Hi, we rent out laser welding cells to car-body suppliers, and we want our own arm for them: a floor-mounted six-axis robot that carries a remote laser scanner head. We need 400 a year. Units go to a new site several times a year, get craned on and off trucks, and now and then a new operator runs one into the end of its travel. That mustn't wreck the big parts, and our fitter has to get it going again on site, including setting every axis back to zero, with what fits in a tool bag.

Ratings: 60 kg at the flange, head included, and 2,033 mm reach from the base axis to the wrist centre. Speeds from the base up are 128, 102, 128, 260, 245 and 322 °/s. The base turns ±185°, the wrist bends ±119°, and the two rolling wrist axes turn ±350°. We buy the 8 kW scanner; the flange is ISO 9409-1-100-6-M8, so other tools fit too. Repeatability at the flange should be within ±0.1 mm. The whole thing, head fitted, must stay under 850 kg for our cranes. Foot and connectors have to fit a 900 by 750 mm floor plate.

The drives sit in our cabinet, and sites give us 6 bar air. Expect weld spatter, fume dust and the odd splash, so IP54 for gears and electrics. I'd like the arm to cost us no more than €30,000 to build, without scanner and cabinet. How you make it and who supplies what is up to you.

# The design

I number the axes A1 to A6 from the floor up.

**What the stretched arm asks**

1. **Worst case: the arm held out level.** At the flange, 1.853 m from A2, the load alone asks 60 × 9.81 × 1.853 = 1,090 Nm. With the arm's own weight I estimate 3,450 Nm on A2, still to be tested; to be safe, this counts the fitted head as well as the full 60 kg. Counted likewise, about 330 kg hangs beyond A2, which stands 350 mm off A1, so the arm tilts A1's bearings with roughly 3,450 + 330 × 9.81 × 0.35 = 4,600 Nm.

2. **Reach is split almost evenly.** The link is 850 mm; the forearm runs 820 mm forward and 145 mm up. That gives 350 + 850 + √(820² + 145²) = 2,033 mm. The three wrist axes meet in one point.

**Holding it up without a spring**

3. **No counterbalancer.** A gas spring would relieve A2, but it loses charge and needs checking each time a unit comes back. A reducer rated at 3,724 Nm, which I count as 3,700, carries the 3,450 Nm without one, with about 7% in hand.

4. **The wrist motors sit behind the elbow.** Each weighs 4.7 kg. Moved to the wrist they would travel about 1.15 m forward and add 3 × 4.7 × 9.81 × 1.15 = 160 Nm to A2, over half of its margin. Three nested shafts take their motion forward instead.

5. **Iron below A2, aluminium above.** Base and column are ductile iron, where mass costs the drives little. The link casting is an estimated 60 kg in A356. The same shape in iron adds about 100 kg, or 390 Nm at 0.4 m. On the same safe count A2 can't hold that, and it takes most or all of what the 850 kg limit leaves.

**Six axes from three types of motor**

6. **The cost aim sets the motor list.** A1 and A2 share one type, A4 to A6 another; only A3 has its own.

| Axis | Ratio | Motor speed needed / rated, rpm | Rated torque, Nm |
|---|---|---|---|
| A1 | 156 | 3,330 / 3,400 | 3,700 |
| A2 | 156 | 2,650 / 3,400 | 3,700 |
| A3 | 129 | 2,750 / 3,000 | 1,560 |
| A4 | 100 | 4,330 / 4,500 | 290 |
| A5 | 100 | 4,080 / 4,500 | 270 |
| A6 | 80 | 4,290 / 4,500 | 150 |

   A5 limits the tool: 270 / (60 × 9.81) = 0.459 m, so a full load's centre may lie up to 289 mm ahead of the flange, less a little for the wrist's own weight. A6 allows it 255 mm off its own axis, though not both at once. A1's reducer is rated for 11,000 Nm of tilt.

7. **The A2 joint holds by friction.** Its 7,800 Nm peak puts 7,800 / (9 × 0.0875) = 9.9 kN on each of nine M16 screws. At about 100 kN preload and a friction of 0.15, each holds 15 kN. Hardened 30 mm washers spread the heads' load on the aluminium, but still leave 100,000 / 466 = 215 MPa; sand-cast A356 yields at 200 or less. They must grow to 34 mm, for 150 MPa, and their 32 mm seats with them, or preload is lost.

8. **Backlash goes ahead of the reducers.** Belts and bevel gears sit on the fast side. A bevel pair with 0.12 mm of play at 20 mm radius gives 0.006 rad; after A5's ratio of 100 that is 0.01 mm at the flange. The teeth are straight, which suits the cost aim. At about 9 m/s, lapped spiral teeth would run quieter.

**Surviving the new operator**

9. **A1 needs a stop that moves.** A range of 370° rules out a fixed one. A dog under the column pushes a slider along a track onto a buffer, 17.4° past the track's middle, so A1 ends at 186.4°. Fixed buffers end A2, A3 and A5. All are polyurethane, crush once and are then replaced.

10. **Zeroing by notch.** Every axis has a sprung pin that a probe pushes into a notch on the neighbouring body. No other measuring gear is needed.

11. **Lifting.** Three M16 eyebolts on the column lift the folded robot. They come out before it runs.

**Cables and air through joints that keep turning**

12. **The cables cross A1 in a drum.** A hollow reducer would push the motor off the axis and need another gear stage. With the motor on the axis, 1,560 mm of conduit rolls round the pedestal inside a 583 mm drum, which stays within the 660 mm foot. It slides on acetal liners. A door opens the drum, and the link's covers are split, so the cable set goes in and out with the arm still bolted together.

13. **The air lines are parted at A5.** No single hose follows all three wrist axes through these ranges. A two-passage rotary union on the A5 axis lets one pair of hoses follow A4 and the other A6.

**Making it, at 400 a year**

- Base, column, link, forearm, fork and swing housing: sand cast, with drafted walls, cores for the hollows and 3 mm left on machined faces. Die-casting tools for pieces this big don't pay back at this volume.
- Link: both reducer seats are cut in one set-up, which sets the 850 mm.
- Drum, link covers, plates and brackets: laser-cut, then bent, rolled or tapped.
- Housing of A4's reducer, caps, cartridges and flange: turned. Bevel gears: turned, milled, case-hardened and ground at their bearing seats.
- Bought: motors, reducers, bearings, belts, seals, buffers, scanner, valves and rotary union.

**Putting it together**

1. Bolt the A1 reducer to the column, then the base with its trailing stop below it.
2. Fit the A2 reducer, the box of electronics that reads the motors' resolvers, both main motors and the A2 buffers, then the link.
3. Build the wrist aside: shimmed bevel gears into the fork, then the finished swing housing between its cheeks, then the belts, which are tensioned.
4. Fit A3's reducer and motor and the outer shaft to the forearm, and screw the wrist on; then put in the other shafts, the belts and the wrist motors from the tail. Bolt the forearm to the link.
5. Lay the cable set with everything open, then close clips, covers and drum door.
6. Fit services and head, fill with oil and zero the axes.

For service the wrist comes off as one unit on ten M6 screws, because its shafts plug in on keys and a hexagon.

**Check against the brief**

- Payload 60 kg: met on A2's rated torque, with only 7% spare; that estimate is to be tested. On A3 the load asks up to 60 × 9.81 × 1.29 = 760 of 1,560 Nm; the arm's own share is still to be summed.
- Reach: met, 2,033 mm.
- Speeds: met on motor speed; A1 has 2% in hand. At rated speed the A2 motor gives 5,400 / 356 = 15 Nm, half its stall torque, so how long it can work fast at full stretch is to be tested.
- Base ±185°: met. The conduits at A1 and A3 flex more tightly than is usual, so their life is to be tested.
- Wrist bend ±119°: met by the bare wrist, missed with this head. With A4 and A6 at zero, the guard on its fibre meets the forearm at about −92°, so software must narrow the range. The guard belongs to the scanner you buy: is −92° enough for your seams, or can you get one whose fibre leaves elsewhere? My cable mast would then have to move too, as it meets the forearm at about −100°.
- Rolling axes ±350°: met by the joints. Near the ends the hoses bend and twist hard, and are wearing parts there.
- Mass under 850 kg: met, 715 kg specified; my piece-by-piece estimate is 760 kg.
- Floor plate: met, 785 × 660 mm with the robot's own connectors, which leaves 115 mm for the plugs on them.
- Flange: met, to the standard.
- Repeatability ±0.1 mm and IP54: to be tested. The electronics box still needs a gasket under its lid, and the fume nozzle's hose a sleeve against spatter.
- Runaway: estimated energies of 2,150 J (A1), 1,500 and 1,300 J (A2), 560 J (A3) and 190 J (A5) face buffers rated at 2,600, 1,590 and 1,430, 590 and 240 J; to be tested. A2's front one and A3's have only 5 to 6% in hand on an estimate, so both must grow. A1's buffers sit in pockets close under the column. They are 48 mm wide, and an outer wall at 207 mm would leave only 207 − 165 = 42 mm beside the reducer to lift them through. So the pocket's outer wall stands at 215 mm, which leaves 50 mm; above the bracket, 390 − 346 = 44 mm under the reducer's screws lets their 42 mm height out. The pockets stay closed outward, because the outer wall helps to hold the wall behind each buffer. At three times the mean force, 3 × 2,150 / 0.047 = 137 kN, that wall, 67 mm wide, 44 mm high and 22 mm thick, takes the blow on the buffer's 48 mm and sees about 137,000 × (3 × 67² − 48²) / (24 × 67) / 3,550 = 268 MPa if held at both sides. Plain ductile iron yields from about 250 MPa, so the base needs EN-GJS-500-7, which yields from about 320 MPa; the model says only ductile iron. The outer wall, 12 mm thick, holds less stiffly than this sum assumes (as a hinge, it would mean 402 MPa), while the pocket's floor, not counted, helps; so the wall must grow to 26 mm unless a full calculation clears it, and is to be tested under the full blow. At A3 the like force, 3 × 560 / 0.018 = 93 kN, presses two 12 mm dowels, 14 mm deep in the forearm, with 278 MPa. At A2's rear buffer, 3 × 1,300 / 0.030 = 130 kN presses two like them in the column with 387 MPa. Both are over the casting's yield, so both stops need more or deeper dowels. Whether the buffers can be changed without lifting the column off is to be tested too. A4 and A6 have no hard stops, so a runaway there tears hoses. That stays open: can your cabinet safely cut their drives at ±350°? At 6 bar a torn hose whips, so each air line to the head starts with an air fuse that shuts at a break, sized to let the normal flow pass. The valve ahead of them opens slowly, or the first rush into the empty hoses would shut them too. Both fuses are to be tested on a cut hose.
- Zeroing on site: met, with a probe.
- Craning: met, on three eyebolts; DIN 580 allows each 500 kg at up to 45°, so even two carry 1,000 kg.
- Cabinet and air: met, through one panel at the back; air flow to the head is to be tested. Power for head and valves, cooling water and the laser's fibre come from the cell's ceiling instead.
- Cost: not costed; quotes are needed before release. Shared motors, sand castings and straight bevel teeth serve it. Those teeth may prove noisy.

The model below doesn't have the changes called for above yet. Nor does it narrow the wrist's range; that can wait for your answer.

design.py (build123d, millimetres) builds the pieces and their assembly, and ends with product, the parts list, where each made piece names the folder of its shop programs. Its other words: bodies: what moves as one, the first standing still; joins: how the copies of a body hold; joints: a tree, each at 0 in the pose drawn; stops: copies that meet at the end of a range; couples: gears, screws, belts and cables; followers: pushed along until they touch; springs: their two ends; order: each copy with the way it comes from, and how far; show: about six seconds of the product at work; stands: false if it is held, hung or bolted down; mounted: what a wall, door or bench holds; pushed: stays until it is moved on; yearly: how many are made in a year; spec: the ratings, loads, sizes and flows of such a product; drives: what moves each axis; tools: tool points with their payload; harnesses: wires and cables with their ends, holds and runs, cut to length. Part 1 of 6:

FILE: design.py
"""Six-axis 60 kg robot with a remote laser welding head."""
import math
from bisect import bisect
from collections import namedtuple
from functools import cache
from itertools import accumulate

from build123d import *


# ---------------------------------------------------------------- kinds of feature
Pad = namedtuple("Pad", "face d stock", defaults=(6,))  # a round machined face
Flat = namedtuple("Flat", "face length width stock", defaults=(6,))  # an oblong machined face
Seat = namedtuple("Seat", "face d depth lead", defaults=(0.8,))  # a bore with its lead-in
Holes = namedtuple("Holes", "face at d depth sink", defaults=(None,))  # sink: diameter and depth of a counterbore
Taps = namedtuple("Taps", "face at d depth")
Reamed = namedtuple("Reamed", "face at d depth sink", defaults=(None,))  # blind holes for pins
Slots = namedtuple("Slots", "face at d depth length")  # for dowels; they lie along the face's x
OilWay = namedtuple("OilWay", "face at d depth length")  # a plug's thread, drilled on into an oil room
Notch = namedtuple("Notch", "face at d pilot depth", defaults=(((0, 0),), 5, 1.6, 3))  # the 90 degree seat that a gauge's pin feels
Turned = namedtuple("Turned", "start outside inside", defaults=((),))  # steps of (diameter, the z where it ends)
Keyseat = namedtuple("Keyseat", "width length floor z")
Elbow = namedtuple("Elbow", "face d stem bend")  # a hose fitting: the hose's diameter, the height of its knee, and how far it turns toward the face's x
PITCH = {3: 0.5, 4: 0.7, 5: 0.8, 6: 1, 8: 1.25, 10: 1.5, 12: 1.75, 16: 2, 23: 1, 28: 1.5}
TAP_DRILL = {3: 2.5, 4: 3.3, 5: 4.2, 6: 5, 8: 6.8, 10: 8.5, 12: 10.2, 16: 14}
CLEAR = {3: 3.4, 4: 4.5, 5: 5.5, 6: 6.6, 8: 9, 10: 11, 12: 13.5, 16: 17.5, 20: 22}
EDGE = 0.5  # chamfer on turned edges
STOCK = 3  # left on cast faces that are machined
SLIP, GRIP = 0.03, 0.03  # play of a pilot, interference of a hub
TIGHT, EASY = 0.01, 0.01  # a bearing's turning ring sits on k5, its standing ring in H7
MILLED, SPIGOT = 0.02, 0.01  # H7 bore and h6 spigot of a motor or reducer
REAMING = 0.2  # left by the drill
X, Y, Z = Vector(1, 0, 0), Vector(0, 1, 0), Vector(0, 0, 1)


def facing(out, x=0, y=0, z=0, along=None):
    """A face through (x, y, z) that looks along out."""
    return Plane((x, y, z), x_dir=along or (Z if abs(out.X) > 0.99 else X), z_dir=out)


def swivelled(face, degrees):
    return Plane(face.location * Rot(0, 0, degrees))


def polar(r, degrees):
    return r * math.cos(math.radians(degrees)), r * math.sin(math.radians(degrees))


def ring(d, count, start=0):
    return [polar(d / 2, start + 360 * k / count) for k in range(count)]


def grid(xs, ys):
    return [(x, y) for x in xs for y in ys]


def side(r, degrees, y=0):
    """A point of the side view, by its angle from +x toward +z."""
    return Vector(polar(r, degrees)[0], y, polar(r, degrees)[1])


# ---------------------------------------------------------------- axes and pose
A2_X, A2_Z = -350, 815
LINK_LENGTH, ELBOW_OFFSET, FOREARM_LENGTH, FLANGE_DISTANCE = 850, 145, 820, 170
POSE = {"A1": 0, "A2": -118, "A3": 118, "A4": 0, "A5": -11, "A6": 0}
LIMITS = {"A1": (-185, 185), "A2": (-135, 35), "A3": (-120, 158), "A4": (-350, 350), "A5": (-119, 119), "A6": (-350, 350)}
FLOOR = COLUMN = Location()
LINK = Pos(A2_X, 0, A2_Z) * Rot(0, -90 - POSE["A2"], 0)
ARM = LINK * Pos(0, 0, LINK_LENGTH) * Rot(0, 90 - POSE["A3"], 0)
FORK = ARM * Pos(-FOREARM_LENGTH, 0, ELBOW_OFFSET)
SWING = FORK * Rot(0, -POSE["A5"], 0)
TOOL = SWING * facing(-X).location  # z runs out through the flange, x points up

# ---------------------------------------------------------------- bought drives
# Servo motors: z = 0 is the flange, the shaft points to +z, the sockets stand on +x. Flanges: IEC 60072 FF215 and FF115.
Motor = namedtuple("Motor", "square corner flange pilot circle bolt body cap length shaft journal socket spread seal relief")  # relief: the share of the body's side that is cut away for the screws
AXIS_MOTOR = Motor(190, 246, 14, 180, 215, 12, 176, 108, 350, 32, 35, 26, 28, 7, 0.27)
ELBOW_MOTOR = AXIS_MOTOR._replace(length=240, seal=0)
WRIST_MOTOR = Motor(105, 140, 10, 95, 115, 8, 115, 96, 184, 19, 20, 20, 17, 0, 0.2)
MOTOR_SHAFT, MOTOR_SPIGOT, MOTOR_CAP = 40, 3.5, 22
ANGLED_PLUG, PLUG_NUT = (72, 20), Taps(facing(-Z, z=-8), [(0, 0)], 23, 8)  # of A1's resolver: its reach, the height of its knee, and its M23 x 1 coupling nut
MOTOR_SEAL_D, SHAFT_TAP = 52, Taps(facing(Z, z=MOTOR_SHAFT), [(0, 0)], 8, 22)  # the A1 and A2 motors close their oil rooms
# Two-stage cycloidal reducers: z = 0 is the case's mounting face, the output looks to +z
Reducer = namedtuple("Reducer", "d pilot circle bolts flange back nose out hub out_circle out_bolts race pins pin throw disc module sun planet")
BASE_GEAR = Reducer(375, 330, 352, 24, 30, 30, 72, 80, 260, 200, 12, 310, 147, 12, 2.5, 18, 1.5, 16, 62)
AXIS_GEAR = Reducer(325, 284, 304, 16, 30, 30, 72, 80, 220, 175, 9, 266, 126, 10, 2.2, 18, 1.5, 16, 62)
ELBOW_GEAR = Reducer(280, 240, 260, 12, 25, 26, 58, 65, 186, 135, 6, 224, 106, 8, 1.8, 14, 1.5, 15, 48)
RING_PINS, CRANK_ANGLES, OUT_SPIGOT = 40, (90, 210, 330), 100
DOWEL, SMALL_DOWEL, DOWEL_OVER, HUB_WASHER = (12, 28), (6, 20), 0.012, (17, 30, 4)  # ISO 8734, ground to m6; EN 14399-6
# Cycloidal bearing reducers of the wrist, laid out the same way
WristGear = namedtuple("WristGear", "d circle bolts bolt case out hub sleeve tail ratio")
A4_GEAR = WristGear(160, 144, 10, 8, 52, 71, 122, 54, 12, 100)
A5_GEAR = WristGear(140, 128, 12, 6, 40, 48, 112, 34, 2, 100)
A6_GEAR = WristGear(123, 111, 8, 5, 42, 54, 98, 36, 22, 80)
A1_CASE_Z, A1_MOTOR_Z = 430, 520
A2_CASE_Y, A2_MOTOR_Y = 70, -20
A3_CASE_Y, A3_MOTOR_Y, A3_MOTOR_TURN = 85, -145, 25
A4_CASE_X, A5_CASE_Y, A6_CASE_X = 396, -44, -96  # from the wrist centre
TAIL_X, LOWER_TAIL_X = 245, 225
A5_MOTOR_AT, A4_MOTOR_AT = (-123, 167), (0, 5)  # y, z on the forearm
CHEEK_Y = 110  # the faces of column and forearm that look at the link
HUB_Y = A2_CASE_Y + AXIS_GEAR.out  # the link's two mounting faces

A1_CASE, A1_MOTOR = facing(-Z, z=A1_CASE_Z), facing(-Z, z=A1_MOTOR_Z)
A2_CASE, A2_MOTOR = facing(Y, A2_X, A2_CASE_Y, A2_Z, Z), facing(Y, A2_X, A2_MOTOR_Y, A2_Z, Z)
A3_CASE, A3_MOTOR = (facing(Y, y=y, along=side(1, A3_MOTOR_TURN - 90)) for y in (A3_CASE_Y, A3_MOTOR_Y))
A4_CASE, A4_MOTOR = facing(-X, A4_CASE_X - FOREARM_LENGTH, 0, ELBOW_OFFSET), facing(-X, LOWER_TAIL_X, *A4_MOTOR_AT, -Y)
A5_CASE, A5_MOTOR = facing(-Y, y=A5_CASE_Y), facing(-X, TAIL_X, *A5_MOTOR_AT, -Z)
A6_CASE, A6_MOTOR = facing(-X, A6_CASE_X), facing(-X, TAIL_X, 0, ELBOW_OFFSET, Z)


def reverse(face, offset=0):
    return Plane(face.origin + face.z_dir * offset, x_dir=face.x_dir, z_dir=-face.z_dir)


def motor_taps(seat, motor, depth):
    return Taps(reverse(seat), ring(motor.circle, 4, 45), motor.bolt, depth)


def output_taps(gear):
    return Taps(facing(Z, z=gear.out), ring(gear.out_circle, gear.out_bolts), 16, 29)


def output_dowel(gear):
    return Reamed(facing(Z, z=gear.out), ring(gear.out_circle, 1, 180 / gear.out_bolts), DOWEL[0], DOWEL[1] / 2)


def seen_from(face, frame, holes):
    """The places of holes, whose piece lies at frame, on another face."""
    spots = (face.to_local_coords((frame * holes.face.location * Pos(*p)).position) for p in holes.at)
    return [(p.X, p.Y) for p in spots]


# Conduit glands, clamps, stops and mastering gauges
GLAND_FLANGE, GLAND_HOLE, GLAND_BORE, GLAND_HOLES, GLAND_PLATE, GLAND_HEIGHT = 78, 50, 40, ring(66, 4, 45), 5, 30
GLAND_NECK = 14
CONDUIT_D, CLAMP_RISE, CLAMP_FOOT, CLAMP_HOLES = 66, 38, 8, grid((-9, 9), (-44,))  # the screws stand beside the conduit
GROMMET_HOLE, ENTRY_BORE, ARM_ENTRY_BORE = 50, 21, 27
# Polyurethane buffers between bonded steel plates meet 1 to 3 degrees past each range, and crush once, by half. At full speed and rated load,
# links, geared rotor and the fall during the crush bring 2150 J to A1, 1500 and 1300 J to A2 (front, rear), 560 J to A3 and 190 J to A5
Buffer = namedtuple("Buffer", "height width length screw joules")
A1_BUFFER, A3_BUFFER, A5_BUFFER = Buffer(42, 48, 90, 10, 2600), Buffer(32, 40, 34, 6, 590), Buffer(42, 24, 18, 5, 240)
A2_REAR_BUFFER, A2_FRONT_BUFFER, BUFFER_PLATE = Buffer(32, 56, 58, 6, 1430), Buffer(32, 40, 92, 6, 1590), 3
# Stop blocks lie about their joint's axis: outline, screws, dowels, and each buffer's foot and heading
Stop = namedtuple("Stop", "corners screws dowels feet buffers")
STOP_HEIGHT, BUFFER_RISE = 34, 17
LONG_STOP = Stop((((252, -72), (252, 2)), ((189, -38),)), [(240, -32), (211, -43), (222, -23)], [(240, -11), (236, -52)], ((215, -71, -143), (205, -10, 107)), (A2_REAR_BUFFER, A2_FRONT_BUFFER))
SHORT_STOP = Stop((((198, -30), (198, 30)), ((150, 24), (150, -24))), grid((162,), (-12, 12)), grid((186,), (-10, 10)), ((175, -42, -109), (175, 42, 109)), (A3_BUFFER, A3_BUFFER))
# A probe on the cartridge's head pushes the pin out against its spring; the axis is mastered where the pin sinks deepest into the next link's notch
MASTERING = {"A1": 0, "A2": -65, "A3": 90, "A4": 0, "A5": 0, "A6": 0}
GAUGE, GAUGE_HEX = Turned(-10, ((12, -2.65), (9.4, 0), (15.5, 14))), (13, 6)  # tightened to 10 Nm
GAUGE_THREAD, GAUGE_TOP = GAUGE.outside[0][0], GAUGE.outside[-1][1]
GAUGE_PIN, GAUGE_PINS, GAUGE_GAP, GAUGE_TRAVEL, NOTCH_DROP = 3, (32, 60, 40), 2, 4, 1.5  # the usual length, then those of A4 and A6
GAUGE_REACH, A4_GAUGE_REACH, A6_GAUGE_REACH = (length - GAUGE_TOP + GAUGE_GAP for length in GAUGE_PINS)
GAUGE_BUSH, GAUGE_COLLAR, GAUGE_SPRING = (8, 4), (6.35, 3), (4.6, 0.4, 12)  # diameter and length; the spring also has its wire
COLLAR_Z, COLLAR_BORE = GAUGE_TOP - GAUGE_BUSH[1] - GAUGE_COLLAR[1], GAUGE_PIN - 0.02
SPRING_Z = COLLAR_Z - GAUGE_SPRING[2]
GAUGE_BORES = [Holes(facing(Z, z=top), [(0, 0)], d, top - floor) for d, top, floor in (
    (GAUGE_BUSH[0], GAUGE_TOP, GAUGE_TOP - GAUGE_BUSH[1]), (GAUGE_BUSH[0] - REAMING, GAUGE_TOP, COLLAR_Z + 2), (6.8, COLLAR_Z + 2, COLLAR_Z - GAUGE_TRAVEL),
    (5, COLLAR_Z - GAUGE_TRAVEL, SPRING_Z), (GAUGE_PIN + SLIP, SPRING_Z, GAUGE.start))]
A4_GAUGE_BORES = [*GAUGE_BORES[:-1], GAUGE_BORES[-1]._replace(d=3.6)]  # A4's long pin runs only in the bush and in the forearm
NOTCH_PIN = Turned(-12, ((6.02, -5), (10, 0)))
LUG_Y, GAUGE_SHEET = 116, 9.53  # the faces of the link's lugs; the plates that carry the gauges of A2 and A3
GAUGE_Y = LUG_Y - 1 - GAUGE_REACH
SEALING_RING, LOCK_WASHER, MOTOR_O_RING = (10.2, 16, 1.5), (5.3, 10, 0.6), 2  # DIN 7603 A; DIN 6798 A; ISO 3601 cord
BONDED_SEALS = {5: (5.7, 10, 1), 6: (6.7, 10, 1), 8: (8.7, 14, 1)}  # steel washers with a rubber lip, under screws that oil reaches


def gauge_tap(face, depth):
    return Taps(face, [(0, 0)], GAUGE_THREAD, depth)


def notch_pin_seat(face):
    return Reamed(face, [(0, 0)], 6, 13, (11, 5))


def stop_seat(face, stop, depth):
    return Taps(face, stop.screws, 10, depth), Reamed(face, stop.dowels, DOWEL[0], DOWEL[1] / 2)


def stop_features(stop):
    """Screw holes, dowel holes and the two buffers' threads."""
    top = facing(Z, z=STOP_HEIGHT)
    return [Holes(top, stop.screws, CLEAR[10], STOP_HEIGHT, (18, 11)), Holes(top, stop.dowels, DOWEL[0] + MILLED, STOP_HEIGHT),
            *(Taps(facing(Vector(*polar(1, a)), x, y, BUFFER_RISE, Z), [(0, 0)], b.screw, 11) for (x, y, a), b in zip(stop.feet, stop.buffers))]


# ---------------------------------------------------------------- base
FOOT, FOOT_CORNER, FOOT_UNDER, FOOT_TOP = 660, 90, 5, 28
FEET, FOOT_PAD = grid((-248, 248), (-218, 218)), 104
ANCHORS = Holes(facing(Z, z=FOOT_TOP), grid((-228, 228), (-240, 240)) + [(268, 196), (-268, -196)], CLEAR[20], FOOT_TOP, (40, 2))  # M20 anchor bolts
ANCHOR_PINS = Holes(ANCHORS.face, [(268, -196), (-268, 196)], 20, FOOT_TOP)
BASE_TOP = A1_CASE_Z - BASE_GEAR.out
PEDESTAL = ((0, FOOT_UNDER), (200, FOOT_UNDER), (200, FOOT_TOP), (158, FOOT_TOP, 25), (148, BASE_TOP - 5, 10), (133, BASE_TOP - 5), (130, BASE_TOP + STOCK), (0, BASE_TOP + STOCK))
PEDESTAL_ROOM = ((0, -60), (139, -60), (142, FOOT_UNDER), (130, 318, 14), (47, 318), (46, 400), (0, 400))
RIM_IN, RIM_OUT, RIM_TOP = 266, 276, 160
DUCT_END, DUCT_HALF, DUCT_WALL, DUCT_TOP = 420, 95, 16, 130  # the connector channel
BASE_FACE = Pad(facing(Z, z=BASE_TOP), BASE_GEAR.hub + 10)
BASE_PILOT = Seat(BASE_FACE.face, OUT_SPIGOT, 33)
BASE_BOLTS = Holes(facing(-Z, z=BASE_TOP - 33), output_taps(BASE_GEAR).at, CLEAR[16], 33, (26, 3))
BASE_FEET = [Flat(facing(-Z, x, y, 0), FOOT_PAD + 4, FOOT_PAD + 4) for x, y in FEET]
# A1's trailing stop: a dog under the column pushes a slider along a T-slot in the pedestal's bracket, onto a buffer at either end
TRACK, TRACK_R, TRACK_UNDER, TRACK_FLOOR, TRACK_TOP = Rot(0, 0, 52.5), 179, 288, 302, BASE_TOP - 4
TRACK_FOOT, TRACK_NECK, TRACK_PLAY = (38, 12), 24, 0.3  # width and height of the slider's foot, width of its neck, play a side
SLIDER_ARC, SLIDER_NOSE, SLIDER_TOP, SLIDER_TRAVEL = 16, 7, 376, 17.4  # half angles of the body and the nose; height; degrees each way
POCKET_ANGLE, POCKET_ACROSS, POCKET_ALONG, POCKET_CORNER, POCKET_WALL = 42, (148, 215), (-52, 65), 7, 22  # wide enough to lift a buffer out past the reducer
POCKET_ENDS = [Plane(TRACK * Rot(0, 0, s * POCKET_ANGLE) * facing(-Y * s, TRACK_R, s * POCKET_ALONG[1], TRACK_FLOOR + 22, Z).location) for s in (1, -1)]
A1_BUFFER_BOLTS, A1_BUFFER_TAP = [Holes(reverse(face, -POCKET_WALL), [(0, 0)], CLEAR[10], POCKET_WALL) for face in POCKET_ENDS], Taps(facing(-Z), [(0, 0)], A1_BUFFER.screw, 15)
DOG_AT = TRACK * facing(-Z, z=A1_CASE_Z - BASE_GEAR.flange, along=-X).location
DOG_RADII, DOG_ARC, DOG_FOOT, DOG_TOOTH, DOG_HEIGHT = (166, 194), 27, 20, 4, 50  # half angles and heights of the foot and the tooth
DOG_BOLTS = Holes(facing(Z, z=DOG_FOOT), [polar(BASE_GEAR.circle / 2, k * 180 / BASE_GEAR.bolts) for k in (-3, -1, 1, 3)], CLEAR[10], DOG_FOOT, (17, 10))
DOG_DOWELS = Holes(DOG_BOLTS.face, [polar(BASE_GEAR.circle / 2, k * 360 / BASE_GEAR.bolts) for k in (-1, 1)], DOWEL[0] + MILLED, DOG_FOOT)
# A1's notch is on a tapered blade, screwed and dowelled from above to a milled plinth beside the drum
NOTCH_POST_ANGLE, NOTCH_POST_SHEET, NOTCH_POST_FOOT, NOTCH_POST_BLADE = 120, 25.4, (96, 20), (52, 24)  # the foot's length and height; the blade's width at root and tip
NOTCH_POST_AT = polar(306, NOTCH_POST_ANGLE)
PLINTH = Flat(facing(Z, *NOTCH_POST_AT, 128, Vector(*polar(1, NOTCH_POST_ANGLE - 90))), NOTCH_POST_FOOT[0] + 26, 33)
NOTCH_POST_TAPS, NOTCH_POST_DOWELS = Taps(PLINTH.face, grid((-38, 38), (0,)), 10, 23), Reamed(PLINTH.face, grid((-18, 18), (0,)), SMALL_DOWEL[0], SMALL_DOWEL[1] / 2)
NOTCH_POST_BOLTS = Holes(facing(-Z), NOTCH_POST_TAPS.at, CLEAR[10], NOTCH_POST_FOOT[1])
NOTCH_POST_PINS = Holes(facing(-Z), NOTCH_POST_DOWELS.at, SMALL_DOWEL[0] + MILLED, SMALL_DOWEL[1] / 2 + 1)
BASE_EYES = Taps(ANCHORS.face, grid((-290,), (-150, 150)) + grid((150,), (-290, 290)), 16, FOOT_TOP - FOOT_UNDER)  # for DIN 580 M16 eyebolts, by which the base is hung and turned
DRAIN_WAY = Holes(facing(Vector(*polar(1, -12)), *polar(160, -12), 72, Z), [(0, 0)], 20, 24)  # for A1's drain hose
DRAINS = Holes(ANCHORS.face, ring(512, 6, 0)[1:], 9, FOOT_TOP - FOOT_UNDER)  # they also hold the casting on its fixture
Clip = namedtuple("Clip", "bore rise holes")
SMALL_CLIP, LOOP_CLIP = Clip(40, 28, [(0, 29)]), Clip(56, 32, [(0, 36)])
BASE_CLIP = Taps(facing(Z, *polar(229, 82), FOOT_TOP, Vector(*polar(1, 172))), LOOP_CLIP.holes, 6, 14)
BASE_EARTH, CELL_EARTH = Taps(facing(Z, 330, -72, FOOT_TOP), [(0, 0)], 5, 12), Taps(facing(Z, 305, -138, FOOT_TOP), [(0, 0)], 8, 15)
DUCT_TAPS = Taps(facing(Z, z=DUCT_TOP), grid((325, 400), (-103, 103)), 6, 14)
DRUM_SHEET, DRUM_R, DRUM_LOW, DRUM_HIGH, DRUM_LIP, DRUM_BEND, DRUM_GAP, DRUM_LAND = 1.9, 289.5, 136, 460, 26, 2, 0.1, 8
DRUM_SPAN, DOOR_SPAN = (110, 360), (0, 110)  # the door lays open the cable set's clips and the trailing stop
DRUM_ANGLES, DOOR_ANGLES, KNEE_R = (135, 180, 250, 320), (30, 85), DRUM_R + DRUM_SHEET + DRUM_BEND
DRUM_OPENING = math.degrees(math.atan2(DRUM_LAND, KNEE_R) + math.asin((DRUM_GAP / 2 + DRUM_SHEET + DRUM_BEND) / math.hypot(KNEE_R, DRUM_LAND)))
DRUM_KNEE = Vector(*polar(KNEE_R, DRUM_OPENING)) + Vector(*polar(DRUM_LAND, DRUM_OPENING - 90))
DRUM_TAPS, DOOR_TAPS = ([Taps(facing(Vector(*polar(1, a)), *polar(DRUM_R, a), 148, Z), [(0, 0)], 6, 26) for a in angles] for angles in (DRUM_ANGLES, DOOR_ANGLES))
DRUM_TIES = Holes(facing(-Y, y=-DRUM_SHEET - DRUM_GAP / 2), grid((DRUM_R + 17,), (200, 340, 410)), CLEAR[6], 2 * DRUM_SHEET + DRUM_GAP)
DRUM_SEAMS = [DRUM_TIES._replace(face=Plane(Rot(0, 0, a) * DRUM_TIES.face.location)) for a in DOOR_SPAN]
LINER, LINER_HOLE, LINER_END = 12.7, 7, 0.3  # A1's conduit glides on acetal, which the drum's screws hold between drum and rim; each liner ends so many degrees short of the seams
TAG_ANGLE = 261
DRUM_TAG = Holes(facing(Vector(*polar(1, TAG_ANGLE)), *polar(DRUM_R + DRUM_SHEET, TAG_ANGLE), 422, Z), [(0, 0)], CLEAR[6], DRUM_SHEET + 0.05)  # a screw for the cell's tag
LINER_TOP, LINER_WINDOW = DRUM_HIGH - 3, DRUM_TAG._replace(d=18, depth=2 * LINER)  # the tag's nut lies sunk in it
PANEL_SHEET, PANEL_FRONT, PANEL_Z, PANEL_LOW = 3.04, 291, 80, 20
PANEL_X = DUCT_END + 4 + PANEL_SHEET
MOTOR_INLET, INLET_WINDOW, INLET_HALF = Taps(facing(X, PANEL_X, -18, PANEL_Z), grid((-16, 16), (-65, 65)), 4, PANEL_SHEET), (36, 112), 24  # heavy-duty housing, size 24B
DATA_INLET = Taps(facing(X, PANEL_X, 70, 104), grid((-9.9, 9.9), (-9.9, 9.9)), 3, PANEL_SHEET)  # M23 flange socket
AIR_THREAD, AIR_FLATS, AIR_HALF, AIR_HOSE = 28, 32, 26, 16  # bulkhead push-in union, M28x1.5
AIR_INLET, DRAIN_OUTLET = (Holes(facing(X, PANEL_X, y, z), [(0, 0)], d, PANEL_SHEET) for y, z, d in ((72, 53, AIR_THREAD + 1), (-18, 43, 16.5)))
AIR_BORE, DRAIN_TAP = 11, Taps(facing(Z, z=16), [(0, 0)], 10, 17)

# ---------------------------------------------------------------- rotating column
DISH = ((0, A1_CASE_Z - 7), (193, A1_CASE_Z - STOCK), (195, 463, 3), (310, 471, 5), (310, 487, 7), (130, 504, 4), (126, A1_MOTOR_Z + STOCK), (0, A1_MOTOR_Z + 6))
SHOULDER = ((A2_X, A2_Z, 178), (-165, 562, 82), (222, 506, 26), (196, 585, 55), (-290, 783, 198))  # circles x, z, r that its outline runs round
SHOULDER_NEAR = -150
WELL_R, WELL_HORN = 128, -95  # the bay of the A1 motor
RECESS = ((0, -200), (149, -200), (150, SHOULDER_NEAR), (146, -144), (141, A2_MOTOR_Y + 4, 8), (127, A2_MOTOR_Y + 4), (125, A2_MOTOR_Y - STOCK), (0, A2_MOTOR_Y - STOCK))
STRUT_WALL, STRUT_WINDOW = 14, ((-252, 600, 14), (-172, 552, 22), (-160, 668, 16))
GEAR_ROOM_D, GEAR_ROOM_DEPTH = 240, 58
A1_FACE, A2_SKIRT = Pad(A1_CASE, 392, 8), Seat(A2_CASE.offset(CHEEK_Y - A2_CASE_Y), 329, CHEEK_Y - A2_CASE_Y)
AxisSeats = namedtuple("AxisSeats", "case_pilot case_taps motor_face motor_pilot o_ring motor_taps oil")
A1_SEATS, A2_SEATS = (AxisSeats(Seat(case, gear.pilot + MILLED, gear.back + 2), Taps(case, ring(gear.circle, gear.bolts), 10, 19),
                                Pad(reverse(motor), 254, 8), Seat(reverse(motor), AXIS_MOTOR.pilot + MILLED, 33, 0), Seat(reverse(motor), AXIS_MOTOR.pilot + 5.4, 1.6, 0), motor_taps(motor, AXIS_MOTOR, 33),
                                Taps(reverse(motor), [(-108, 0)], 10, 33)) for case, motor, gear in ((A1_CASE, A1_MOTOR, BASE_GEAR), (A2_CASE, A2_MOTOR, AXIS_GEAR)))
A2_STOP, A2_STOP_DOWELS = stop_seat(facing(Y, A2_X, CHEEK_Y, A2_Z), LONG_STOP, 20)
STAY_TAPS = Taps(facing(Y, y=CHEEK_Y), [(-270, -566), (-238, -543)], 8, 16)
STAY_GLAND = (-362, -522)
DISH_GLAND = facing(-Z, *polar(245, 35), 470)
DISH_CLIP = Taps(facing(Vector(*polar(8, 85), -115).normalized(), *polar(242, 85), 466.15, Vector(*polar(1, -5))), LOOP_CLIP.holes, 6, 14)
BELLY = math.degrees(math.atan2(SHOULDER[1][1] - A2_Z, SHOULDER[1][0] - A2_X) - math.acos((SHOULDER[0][2] - SHOULDER[1][2]) / math.dist(SHOULDER[0][:2], SHOULDER[1][:2])))  # the way the shoulder's underside looks
CLAMPS = [*(facing(Z, *polar(276, a), 487, Vector(*polar(1, heading))) for a, heading in ((-82, -180), (-110, -188))),
          Plane(facing(side(1, BELLY), A2_X, 0, A2_Z, -Y).location * Pos(0, -40, SHOULDER[0][2]) * Rot(0, 1, 0) * Pos(X=90))]
CONDUIT_PORT = Holes(facing(-Y, y=SHOULDER_NEAR), [(188, 536)], 56, 24)
DISH_HOLES = Holes(facing(Z, z=492), [polar(299, a) for a in (-135, -90, -45, 50, 90, 135)], 9, 26)  # for accessories
CLAMP_PADS = [Pad(Plane(face.location * Pos(Y=-16)), 82, 12) for face in CLAMPS[:2]]
CLAMP_TAPS = [Taps(face, CLAMP_HOLES, 6, 14) for face in CLAMPS]
A1_GAUGE, GAUGE_EAR = gauge_tap(facing(Z, *NOTCH_POST_AT, 486), 16), 32
NOTCH_POST_TOP = Notch(facing(Z, z=A1_GAUGE.face.origin.Z - GAUGE_REACH - PLINTH.face.origin.Z))
# The folded robot hangs on three DIN 580 M16 eyebolts, which come out before it runs: two on the dish, one on the shoulder
COLUMN_EYES = [Taps(facing(Z, *at), [(0, 0)], 16, depth) for at, depth in (((*polar(250, 60), 490), 24), ((*polar(250, -12), 490), 24), ((A2_X, 0, A2_Z + SHOULDER[0][2] - 3), 31))]
EYE_SEATS = [Holes(taps.face.offset(8), taps.at, 38, 8) for taps in COLUMN_EYES]
A2_GAUGE_ANGLE, A2_GAUGE_R = 223, 191
A2_GAUGE_TAPS = Taps(facing(Y, A2_X, GAUGE_Y, A2_Z, side(1, A2_GAUGE_ANGLE)), grid((170,), (-16, 16)), 5, 12)
A2_GAUGE_STEP, A2_GAUGE = Flat(Plane(A2_GAUGE_TAPS.face.location * Pos(X=170)), 46, 48, 16), gauge_tap(facing(-Z, A2_GAUGE_R), GAUGE_SHEET)
COLUMN_NEAR = facing(-Y, y=SHOULDER_NEAR)
A2_GROMMET, BOX_GROMMET = (-91, 653), (150, 626)
COLUMN_PORTS = Holes(COLUMN_NEAR, [A2_GROMMET, BOX_GROMMET], GROMMET_HOLE, 100)
BOX_BOLTS = Holes(COLUMN_NEAR, grid((15, 95), (608, 655)), CLEAR[8], -SHOULDER_NEAR - WELL_R)

# Converter box: its origin is the middle of its rim
BOX_SIZE, BOX_WALL, BOX_CORNER, LID_HEIGHT = (284, 268, 96), 5, 14, 14
BOX_AT = Vector(87, SHOULDER_NEAR - BOX_SIZE[1] / 2 + 3, 674)
BOX_BACK = Flat(facing(Y, y=BOX_SIZE[1] / 2 - 3, z=-BOX_SIZE[2] / 2), BOX_SIZE[0], BOX_SIZE[2] + 2)
BOX_TAPS = Taps(BOX_BACK.face, seen_from(BOX_BACK.face, Pos(-BOX_AT), BOX_BOLTS), 8, 14)
BOX_PORT = Holes(BOX_BACK.face, seen_from(BOX_BACK.face, Pos(-BOX_AT), COLUMN_PORTS)[1:], 40, 14)
BOX_SEAL = Seat(BOX_BACK.face.shift_origin(BOX_BACK.face.from_local_coords(BOX_PORT.at[0])), 60, 2.5, 0)  # it squeezes the grommet's rim
BOX_RIM = Flat(facing(Z), BOX_SIZE[0] + 2, BOX_SIZE[1] + 2)
BRACKET_FACE = facing(side(1, -1), BOX_SIZE[0] / 2, -100, STOCK, side(1, 89))  # the box's drafted end
BRACKET_TAPS, BRACKET = Taps(Plane(BRACKET_FACE.location * Pos(X=-48)), grid((-28, 28), (0,)), 3, 6), (84, -10, 18, 18)  # its length, the foot's two edges, the rib's height
LID_TAPS = Taps(facing(Z), grid((-130, 130), (-122, 118)), 5, 12)
LID_RIM, LID_BOLTS = BOX_RIM._replace(face=facing(-Z)), Holes(facing(Z, z=LID_HEIGHT), LID_TAPS.at, CLEAR[5], LID_HEIGHT, (10, 6))
BOARD_SIZE, BOARD_AT, BOARD_HOLES = (160, 100, 1.6), Vector(-20, -50, -80), grid((-74, 0, 74), (-44, 44))
BOARD_TAPS = Taps(facing(Z, *BOARD_AT), BOARD_HOLES, 3, 8)
HEADER_SPOTS, DATA_NETS = grid(range(63, -64, -21), (31,)), ("+24V", "GND", "TX_P", "TX_N", "RX_P", "RX_N")

# ---------------------------------------------------------------- link arm: z runs from A2 to A3
LINK_NEAR, LINK_SPLIT, LINK_FAR, LINK_WALL = 145, 215, 290, 14
LINK_ROWS = ((10, -168, 140, 5), (120, -166, 126, 5), (240, -158, 116, 4.5), (470, -138, 109, 4.5), (720, -120, 102, 4.5), (840, -112, 100, 4.5))  # z, front, back, fullness
HUBS = ((0, 172, 113, AXIS_GEAR), (LINK_LENGTH, 145, 123, ELBOW_GEAR))  # z, radius, y of the skirt's edge, reducer
HUB_FLOOR, HUB_MOUTH, COVER_D, COVER_SHEET, COVER_SEAM = 32, 106, 250, 4.76, 0.4
A2_LUG = ((-57, 172, 8), (35, 172, 8), (21, 235, 8), (-66, 230, 8))
A2_EAR = (204, 167, 42)  # radius; where it begins and how far it runs, in degrees
A3_LUG = ((-50, 646, 7), (44, 642, 7), (31, 705, 7), (-31, 705, 7))
HUB_FACES = [Pad(facing(-Y, 0, HUB_Y, z), gear.hub + 2) for z, _, _, gear in HUBS]
HUB_PILOTS = [Seat(pad.face, OUT_SPIGOT, HUB_FLOOR + 1) for pad in HUB_FACES]
HUB_BOLTS = [Holes(face, seen_from(face, LINK.inverse() * case, output_taps(gear)), CLEAR[16], HUB_FLOOR + 1, (HUB_WASHER[1] + 2, 3))
             for (z, _, _, gear), case in zip(HUBS, (A2_CASE.location, ARM * A3_CASE.location)) for face in [facing(Y, 0, HUB_Y + HUB_FLOOR + 1, z)]]
HUB_DOWELS = [Reamed(pad.face, seen_from(pad.face, LINK.inverse() * case, output_dowel(gear)), DOWEL[0] + MILLED, DOWEL[1] / 2 + 1)
              for pad, (*_, gear), case in zip(HUB_FACES, HUBS, (A2_CASE.location, ARM * A3_CASE.location))]
COVER_FACES = [Pad(facing(Y, 0, LINK_FAR, z), COVER_D + 8) for z, *_ in HUBS]
COVER_TAPS = [Taps(pad.face, ring(234, 6), 6, 13) for pad in COVER_FACES]
PLATE = 6.35
COVER_GLAND_TAPS = Taps(facing(Z, z=COVER_SHEET), [p for p in GLAND_HOLES if p[0] > 0], 5, COVER_SHEET)
STAY_GLAND_TAPS = Taps(facing(Z, *STAY_GLAND, PLATE), GLAND_HOLES, 5, PLATE)
LINK_EARTH = Taps(facing(Y, 0, LINK_FAR - 11, 190), [(0, 0)], 5, 12)
LINK_EARTH_SEAT = Seat(LINK_EARTH.face.offset(6), 44, 6, 0)
A3_GAUGE_R = 186
LINK_NOTCHES = [notch_pin_seat(facing(-Y, *at)) for at in (side(A2_GAUGE_R, A2_GAUGE_ANGLE - 90 - MASTERING["A2"], LUG_Y - 1), (0, LUG_Y - 1, LINK_LENGTH - A3_GAUGE_R))]
AIR_PAD = Pad(facing(Y, 20, LINK_FAR, 470, side(1, -22)), 76)
AIR_TAPS, AIR_PORT = Taps(AIR_PAD.face, grid((0,), (-26, 26)), 6, 13), Holes(AIR_PAD.face, [(0, 0)], 25, 24)
HOSE_NOSE, HOSE_REACH = facing(Vector(*polar(1, 9)), z=40, along=Z), 50  # the elbow swivels on its flange

# ---------------------------------------------------------------- forearm: its origin is on A3, the wrist lies toward -x
ARM_WALL = 10
ARM_ROWS = (  # x, bottom, top, near, far, fullness below and above, height of the widest line
    (-396, 53, 237, -92, 92, 2, 2, 145), (-350, 51, 239, -94, 94, 2.1, 2.05, 143), (-315, 44, 241, -99, 97, 3, 2.3, 130), (-261, -8, 242, -104, 99, 4.5, 2.5, 105),
    (-205, -62, 241, -109, 100, 5.5, 2.6, 80), (-128, -112, 237, -116, 102, 6, 2.7, 55), (-50, -135, 233, -122, 103, 6, 2.8, 40), (30, -137, 232, -122, 103, 6, 2.8, 40),
    (110, -108, 230, -112, 100, 5, 3, 50), (170, -72, 222, -88, 85, 5, 4, 70), (TAIL_X + STOCK, -62, 212, -72, 72, 6, 6, 75))
NOSE_X, NOSE_BACK, NOSE_D, NOSE_BORE = -428, -392, 186, 126
ELBOW_RING = ((0, -25), (167, -25, 14), (170, 0), (167, CHEEK_Y, 4), (0, CHEEK_Y))
POD_FOOT = ((40, 214, 14), (10, 30, -160), (182, 101, 16), (246, 99, 14), (246, 233, 14), (112, 227, 20))  # the bay of the A5 belt, where it leaves the body
POD_TOP = ((94, 214, 13), (35, 45, -150), (199, 103, 14), (245, 102, 13), (245, 230, 13), (120, 225, 18))
POD_Y, POD_PLUG, POD_LUG = -185, (191, 168), (9, -177, (158, 178))  # the lug on the bay's rear edge: its length, its inner side, its lower and upper edge
MOTOR_PAD = 206
OIL_TUBE = ((0, -135), (124, -135), (124, -113), (98, -113), (90, -126), (52, -126), (43, -114), (45, 12), (94, 24), (102, 48), (175, 50), (175, 120), (0, 120))
OIL_ROOM = ((0, -200), (29, -200), (31, -118), (33, 0), (33, 24), (86, 34), (92, 59), (117, 60), (117, A3_CASE_Y + STOCK), (139, A3_CASE_Y + STOCK), (138, 160), (0, 160))
WEB_X = (145, 175)  # the wall that holds the rear bearing
SERVICE_Z, SERVICE_BOSSES = 252, (-180, 130)
NOSE_FACE = Pad(facing(-X, NOSE_X, 0, ELBOW_OFFSET), NOSE_D + 4)
NOSE_PILOT = Seat(NOSE_FACE.face, A4_GEAR.d + MILLED, 13)
WRIST_CIRCLE = 173  # the wrist's screws stand above and below the fork, where a key reaches them
NOSE_TAPS = Taps(NOSE_FACE.face, [polar(WRIST_CIRCLE / 2, a + 17 * k) for a in (0, 180) for k in range(-2, 3)], 6, 17)
NOSE_DOWEL = Reamed(NOSE_FACE.face, ring(WRIST_CIRCLE, 1, 90), SMALL_DOWEL[0], SMALL_DOWEL[1] / 2)
A3_SKIRT = Seat(A3_CASE.offset(CHEEK_Y - A3_CASE_Y), ELBOW_GEAR.d + 4, CHEEK_Y - A3_CASE_Y)
A3_PILOT = Seat(A3_CASE, ELBOW_GEAR.pilot + MILLED, ELBOW_GEAR.back + 2)
A3_TAPS = Taps(A3_CASE, ring(ELBOW_GEAR.circle, ELBOW_GEAR.bolts), 10, 23)
A3_MOTOR_FACE = Flat(reverse(A3_MOTOR), MOTOR_PAD + 4, MOTOR_PAD + 4)
A3_MOTOR_PILOT, A3_MOTOR_TAPS = Seat(reverse(A3_MOTOR), ELBOW_MOTOR.pilot + MILLED, 5), motor_taps(A3_MOTOR, ELBOW_MOTOR, 24)
SEAL = (45, 68, 10)  # DIN 3760 lip seal
A3_SEAL_SEAT = Seat(reverse(A3_MOTOR, 5), SEAL[1], SEAL[2] + 2)
A3_WEEP = Holes(facing(A3_MOTOR.x_dir, *A3_MOTOR.from_local_coords((MOTOR_PAD / 2 + 3, 0, 3.3)), Y), [(0, 0)], 3, 20)  # what passes the seal runs out here, not into the motor
A3_OIL_WAYS = [OilWay(facing(side(1, a), *side(169, a, 48), Y), [(0, 0)], 12, 17, 82) for a in (240, 320)]  # drain, and fill or vent
TAIL_FACE = Flat(facing(X, TAIL_X, -55, 160), 180, 270, 20)
LOWER_TAIL_FACE = Flat(facing(X, LOWER_TAIL_X, 0, -4), 128, 164)
LOWER_TAIL_TOP = 72
BELT_TAKE_UP, MOTOR_WASHER = 3, (6.4, 14, 2)  # the A4 and A5 motors slide on M6 screws in their 9 mm holes, to fit and tension the belts
TAIL_PILOTS = [Seat(reverse(seat), WRIST_MOTOR.pilot + play, depth) for seat, play, depth in ((A4_MOTOR, BELT_TAKE_UP, 17), (A5_MOTOR, BELT_TAKE_UP, 17), (A6_MOTOR, 0, 13))]
TAIL_WAY = Seat(TAIL_PILOTS[2].face.offset(-TAIL_PILOTS[2].depth), 91, 4, 0)  # it passes the outer shaft's bearing, and leaves a shoulder for the tail carrier
TAIL_TAPS = [motor_taps(seat, WRIST_MOTOR._replace(bolt=d), 18) for seat, d in ((A4_MOTOR, 6), (A5_MOTOR, 6), (A6_MOTOR, WRIST_MOTOR.bolt))]
WEB_SEAT = Seat(facing(X, WEB_X[1], 0, ELBOW_OFFSET), 90 + EASY, 25, 0)
WEB_MOUTH, WEB_GROOVE, WEB_BORE = Seat(WEB_SEAT.face, 91, 1, 0), Seat(WEB_SEAT.face.offset(-4.35), 92.4, 2.65, 0), 80  # lead-in; snap ring SB 90
SERVICE_PADS = [Flat(facing(Z, x, 0, SERVICE_Z, Y), 140, 40) for x in SERVICE_BOSSES]
SERVICE_TAPS = Taps(facing(Z, z=SERVICE_Z), grid(SERVICE_BOSSES, (-46, 30)), 8, 15)
A3_STOP, A3_STOP_DOWELS = stop_seat(facing(Y, y=CHEEK_Y, along=side(1, 160.5)), SHORT_STOP, 23)
ARM_GLAND = facing(Y, -288, 106, 85)
ARM_GROMMET = facing(-Y, -231, -112, 82)
ARM_PORTS = [Holes(ARM_GROMMET, [(0, 0)], GROMMET_HOLE, 24), Holes(facing(-Y, y=POD_Y), [POD_PLUG], GROMMET_HOLE, 14)]
BELT_PORT = Holes(facing(Y, 186, 92, 68), [(0, 0)], GROMMET_HOLE, 44)  # to guide and gauge the A4 belt
ARM_CLIP = Taps(facing(-Y, -152, -116, 100, side(1, 20)), SMALL_CLIP.holes, 6, 12)
NOTCH_TAPS = Taps(facing(Y, y=GAUGE_Y), grid((-26, 26), (153,)), 5, 13)
NOTCH_STEP, A3_GAUGE = Flat(facing(Y, 0, GAUGE_Y, -152), 74, 60, 16), gauge_tap(facing(-Z, y=A3_GAUGE_R), GAUGE_SHEET)
NOTCH_PLATE = ((-62, 159), (-62, 172), (-28, 217), (-6, 217), (0, 208), (6, 217), (28, 217), (62, 172), (62, 159), (36, 167), (36, 143), (-36, 143), (-36, 167))
A4_NOTCH_RING, A4_GAUGE_ANGLE, A4_GAUGE_Z = Turned(-18, ((114, -2),), ((96, -6), (56, -2))), 245, -13  # on the back of the reducer's output
A4_NOTCH = Notch(facing(Vector(*polar(1, A4_GAUGE_ANGLE)), *polar(A4_NOTCH_RING.outside[0][0] / 2, A4_GAUGE_ANGLE), A4_GAUGE_Z, Vector(*polar(1, A4_GAUGE_ANGLE + 90))))
GAUGE_BLOCK = (50, 22, 12.7)
A4_GAUGE_TAPS = Taps(Plane(A4_CASE.location * A4_NOTCH.face.location).offset(A4_GAUGE_REACH - GAUGE_BLOCK[2]), grid((-17, 17), (0,)), 5, 11)
A4_GAUGE_PAD = Flat(A4_GAUGE_TAPS.face, GAUGE_BLOCK[0] + 24, GAUGE_BLOCK[1] + 4)
A4_PIN_WAY = Holes(A4_GAUGE_TAPS.face, [(0, 0)], 4.5, 26)
A4_PIN_GUIDE = Holes(A4_GAUGE_TAPS.face.offset(-A4_PIN_WAY.depth), [(0, 0)], GAUGE_PIN + SLIP, 5)  # short, and next to the notch: it alone sets the zero
GAUGE_BLOCK_BOLTS = Holes(facing(Z, z=GAUGE_BLOCK[2]), A4_GAUGE_TAPS.at, CLEAR[5], GAUGE_BLOCK[2], (10, 5.7))
GAUGE_BLOCK_TAP = gauge_tap(GAUGE_BLOCK_BOLTS.face, GAUGE_BLOCK[2])

# ---------------------------------------------------------------- wrist: its origin is where A4, A5 and A6 meet
SEAM_X = A4_CASE_X - A4_GEAR.out
A4_HOUSING = Turned(A4_CASE.origin.X - NOSE_X, ((NOSE_D, A4_GEAR.out - 1),), ((A4_GEAR.d + MILLED, A4_GEAR.case), (A4_GEAR.hub + 2, A4_GEAR.out - 1)))
A4_HOUSING_BOLTS = Holes(facing(Z, z=A4_GEAR.out - 1), NOSE_TAPS.at, CLEAR[6], A4_GEAR.out - 1 - A4_HOUSING.start)
A4_HOUSING_TAPS = Taps(facing(-Z, z=A4_GEAR.case), ring(A4_GEAR.circle, A4_GEAR.bolts), A4_GEAR.bolt, 18)
A4_HOUSING_DOWEL = Reamed(facing(-Z, z=A4_HOUSING.start), ring(WRIST_CIRCLE, 1, -90), SMALL_DOWEL[0] + MILLED, SMALL_DOWEL[1] / 2 + 1)
FORK_NEAR, FORK_FAR, FORK_GAP = -115, 66, (-95, 49)
A5_CROSS_X, A6_CROSS_X = 253, 163  # the two cross shafts
FORK_OUTLINE, FORK_WAIST = ((0, 0, 81), (A5_CROSS_X, 0, 63)), (127, 340, 3.5)  # the waist's x, radius and depth in the near side
NECK_D, NECK_X = 156, 104
THROAT_SLANT = 29  # the throat's two flanks lie along the swing housing's nose at the ends of A5
THROAT_ROOT, THROAT_MIDDLE, THROAT_LIP = (side(70 + A5_BUFFER.length, -THROAT_SLANT) + side(along, 90 - THROAT_SLANT) for along in (64, 107, 164))
THROAT = ((-100, -THROAT_LIP.Z), (THROAT_LIP.X, -THROAT_LIP.Z), (THROAT_ROOT.X, -THROAT_ROOT.Z), (THROAT_ROOT.X, THROAT_ROOT.Z), (THROAT_LIP.X, THROAT_LIP.Z), (-100, THROAT_LIP.Z))
FORK_ROOM = ((153, -14, 24), (174, -37, 20), (A5_CROSS_X, 0, 50), (174, 37, 20), (153, 14, 24))
NECK_ROOM = ((0, 156), (64, 156, 12), (64, 276, 12), (0, 276))
FORK_PARTITION = (-39, -31)  # it keeps the oil round the gears; the hollow on its near side is dry
# Fork and swing housing are two closed rooms with a plug above and below. Each takes a measured fill of gear oil CLP 150, 0.78 and 0.14 l,
# about four fifths of the room, in which every pair of gears dips 5 mm at any attitude of the wrist
FORK_OIL_WAYS = [OilWay(facing(Z * s, 240, 0, s * NECK_D / 2), [(0, 0)], 10, 18, 21) for s in (1, -1)]
SWING_OIL_WAYS = [OilWay(facing(Z * s, 0, -12, s * 78), [(0, 0)], 10, 15, 53) for s in (1, -1)]
BEARING_NEAR, BEARING_FAR, BEARING_END = 32, 54, 66  # from a bevel pair's apex
CARTRIDGE_D, CARTRIDGE_CIRCLE = 62, 72
SHIM, LIP_Z, TRUNNION_END = 0.3, 30.5, 46  # each shim is picked to give its mesh 0.12 of backlash
CARTRIDGE = Turned(LIP_Z, ((60 - EASY, TRUNNION_END), (CARTRIDGE_D - SLIP, BEARING_END + SHIM), (82, 72)), ((43, BEARING_NEAR), (47 + EASY, 72)))
CIRCLIP_D, CIRCLIP_WIDTH = 49.5, 1.85  # groove for DIN 472 47
CARTRIDGE_GROOVE, O_RING_GROOVE = Seat(facing(Z, z=BEARING_END + CIRCLIP_WIDTH), CIRCLIP_D, CIRCLIP_WIDTH, 0), (59, 56, 2.65)  # the latter's floor diameter, z and width
CARTRIDGE_BOLTS = Holes(facing(Z, z=72), ring(CARTRIDGE_CIRCLE, 4), CLEAR[5], 6)
SPACER = Turned(44, ((30, BEARING_FAR),), ((25 - TIGHT, BEARING_FAR),))  # the track of the lip seal between the bearings
BEVEL_SEAL, BORE_SEAL, TRUNNION_SEAL, SUPPORT_RING = (30, 47, 10), (12.7, 17.54, 2.4), (60, 70, 4), (45, 55, 3)
CENTRE_SHIM = (37, 47)  # DIN 988
FORK_BACK = Pad(facing(X, SEAM_X), NECK_D + 4)
# The A5 pinion goes in teeth first, and stops on a shim under the snap ring of its rear bearing; shims behind each pair of bearings take up the rest
PINION_RING, PINION_RING_Z, PINION_SHIM = (44.6, 52.7, 1.12), 62.8, (47.2, 55.5)  # ISO 464 for a 6005 N and its snap ring: groove, outside, thickness
FORK_MOUTH = Seat(FORK_BACK.face, 56, SEAM_X - A5_CROSS_X - PINION_RING_Z + SHIM)
FORK_BORE = Seat(FORK_BACK.face.offset(-FORK_MOUTH.depth), 47 + EASY, SEAM_X - FORK_MOUTH.depth - A6_CROSS_X - BEARING_NEAR + SHIM, 0.5)
FORK_WAY = Holes(FORK_BACK.face, [(0, 0)], 44, SEAM_X - A6_CROSS_X - BEARING_NEAR + 6)
CENTRE_BEARINGS_END = 56
FORK_GROOVE = Seat(facing(X, A6_CROSS_X + CENTRE_BEARINGS_END + SHIM + CIRCLIP_WIDTH), CIRCLIP_D, CIRCLIP_WIDTH, 0)
FORK_TAPS = Taps(FORK_BACK.face, ring(74, 10), 8, 26)
FORK_SIDE = Flat(facing(Y, 124, FORK_FAR), 414, 164)
CROSS_SEATS = [Seat(facing(Y, x, FORK_FAR), CARTRIDGE_D, depth) for x, depth in ((A5_CROSS_X, 37), (A6_CROSS_X, 37), (0, 19))]
CROSS_TAPS = [Taps(seat.face, CARTRIDGE_BOLTS.at, 5, 12) for seat in CROSS_SEATS]
BELT_COVER_TAPS = Taps(facing(Y, y=FORK_FAR), [(-50, 0), *grid((15, 150), (-48, 48)), *grid((285,), (-39, 39))], 5, 12)
ROLLER_D, ROLLER_THROW, ROLLER_TOP, TENSIONER_SPACER = 36, 4, 26, Turned(0, ((12, 21),), ((CLEAR[5], 21),))
ROLLER_SPOTS = ((82, -25.2), (210, -26.9))  # at half throw each roller takes up 4 mm of its belt, and from end to end 2.4 to 6
TENSIONER_TAPS = Taps(BELT_COVER_TAPS.face, [(x - ROLLER_THROW, y) for x, y in ROLLER_SPOTS], 5, 12)
A5_GAUGE_R = 69
A5_GAUGE = gauge_tap(facing(Y, 0, FORK_FAR, A5_GAUGE_R), FORK_FAR - FORK_GAP[1])
CHEEK_FACE = Pad(facing(Y, y=A5_CASE_Y - A5_GEAR.out), A5_GEAR.hub + 4, 4)
HUB_CAP_D, HUB_CAP_SEAT, HUB_CAP_POCKET = 114, 6, 7
CHEEK_BORE = 70  # wide enough for the cutter that faces the reducer's seat from behind
HUB_CAP = Turned(-21, ((36 - SPIGOT, -16.8), (CHEEK_BORE - SPIGOT, 0), (HUB_CAP_D, 12)))
HUB_CAP_SECTORS = (60, 180, 300)
HUB_CAP_BAY = ((24, 0, 9), (36, -28, 8), (43, -14, 9), (45, 0, 9), (43, 14, 9), (36, 28, 8))
HUB_CAP_PULLER = Taps(facing(Z, z=12), [(0, 0)], 6, 12)
HUB_CAP_BOLTS = Holes(facing(Z, z=12 - HUB_CAP_POCKET), [polar(r, a + turn) for a in HUB_CAP_SECTORS for r, turn in ((44, -24), (44, 0), (44, 24))], CLEAR[8], 5)
HUB_CAP_INNER_BOLTS = HUB_CAP_BOLTS._replace(at=[polar(27, a) for a in HUB_CAP_SECTORS], depth=22)
CAP_RECESS = Seat(facing(-Y, y=FORK_NEAR), HUB_CAP_D + 3, HUB_CAP_SEAT)
CAP_PILOT = Seat(facing(-Y, y=FORK_NEAR + HUB_CAP_SEAT), CHEEK_BORE, 21)
CHEEK_BOLTS = Holes(CAP_PILOT.face, HUB_CAP_BOLTS.at, CLEAR[8], 21)
GEAR_CAP_SEAT = Seat(facing(-Y, A5_CROSS_X, FORK_NEAR - 1), 66, 16)
GEAR_CAP_FACE = Pad(GEAR_CAP_SEAT.face, 94)
GEAR_CAP = Turned(-10, ((GEAR_CAP_SEAT.d + 0.09, 0), (86, 4)), ((56, -2), (0, 4)))
A5_BUFFERS = [Taps(facing(side(1, 180 - s * THROAT_SLANT), THROAT_MIDDLE.X, 0, s * THROAT_MIDDLE.Z, Y), [(0, 0)], A5_BUFFER.screw, 10.5) for s in (1, -1)]  # they meet the nose ahead of the A6 gauge
BELT_COVER_OUTLINE, BELT_COVER_HEIGHT, BELT_COVER_WALL = ((0, 0, 60), (A5_CROSS_X, 0, 60)), 60, 5
BELT_COVER_BOLTS = Holes(facing(Z, z=BELT_COVER_HEIGHT), BELT_COVER_TAPS.at, CLEAR[5], BELT_COVER_HEIGHT, (10, 40))
BELT_COVER_RIM = Flat(facing(-Z, A5_CROSS_X / 2), 382, 136)
BARREL = ((0, -93), (76, -93), (78, 0), (77, 49, 5), (0, 49))
SWING_NOSE = ((0, 0), (70, 0), (70, 100), (68.5, 104), (68, 125), (0, 125))
SWING_SIDES = (-90, TRUNNION_END)
SWING_FACES = [Pad(facing(-Y, y=SWING_SIDES[0]), 158), Flat(facing(Y, -4, SWING_SIDES[1]), 164, 160, 32), Pad(facing(-X, -122), 144)]
A5_SEAT, A5_RELIEF = Seat(SWING_FACES[0].face, A5_GEAR.d + MILLED, A5_CASE_Y - SWING_SIDES[0]), Seat(A5_CASE, A5_GEAR.hub + 3, 4, 0)
A5_GROOVE = Seat(A5_CASE.offset(9), A5_GEAR.d + 3.1, 2.65, 0)  # for the O-ring round the reducer's case
A5_TAPS = Taps(A5_CASE, ring(A5_GEAR.circle, A5_GEAR.bolts, 15)[:5] + ring(A5_GEAR.circle, A5_GEAR.bolts, 15)[7:], A5_GEAR.bolt, 12)
TRUNNION_SEAT, TRUNNION_SEAL_SEAT = Seat(facing(Y, y=SWING_SIDES[1]), 78 - TIGHT, 10), Seat(facing(Y, y=SWING_SIDES[1] - 10), *TRUNNION_SEAL[1:], 0.5)
TRUNNION_RELIEF = Seat(TRUNNION_SEAL_SEAT.face.offset(-TRUNNION_SEAL_SEAT.depth), 64, 3, 0)
SWING_ROOM = 54
A6_SEAT, A6_RELIEF = Seat(SWING_FACES[2].face, A6_GEAR.d + MILLED, 26), Seat(A6_CASE, A6_GEAR.hub + 3, 4, 0)
A6_WELL, A6_CARTRIDGE_SEAT = Seat(A6_CASE.offset(-4), 83, 26, 0), Seat(facing(-X, -BEARING_END), CARTRIDGE_D, 36, 1)
A6_WAY = Holes(A6_CARTRIDGE_SEAT.face, [(0, 0)], 48, 60)
A6_TAPS = Taps(A6_CASE, ring(A6_GEAR.circle, A6_GEAR.bolts, 22.5), A6_GEAR.bolt, 12)
A6_CARTRIDGE_TAPS = Taps(A6_CARTRIDGE_SEAT.face, ring(CARTRIDGE_CIRCLE, 4, 45), 5, 12)
A5_NOTCH = notch_pin_seat(facing(Y, 0, SWING_SIDES[1], A5_GAUGE_R))
A6_NOTCH_RING, A6_NOTCH = Turned(-16, ((72, -2),), ((38, -2),)), Notch(facing(-X, -36, 0, -11.5))  # on the back of the reducer's output
A6_RING_TAPS = Taps(facing(-Z, z=-2), ring(54, 3), 4, 9)
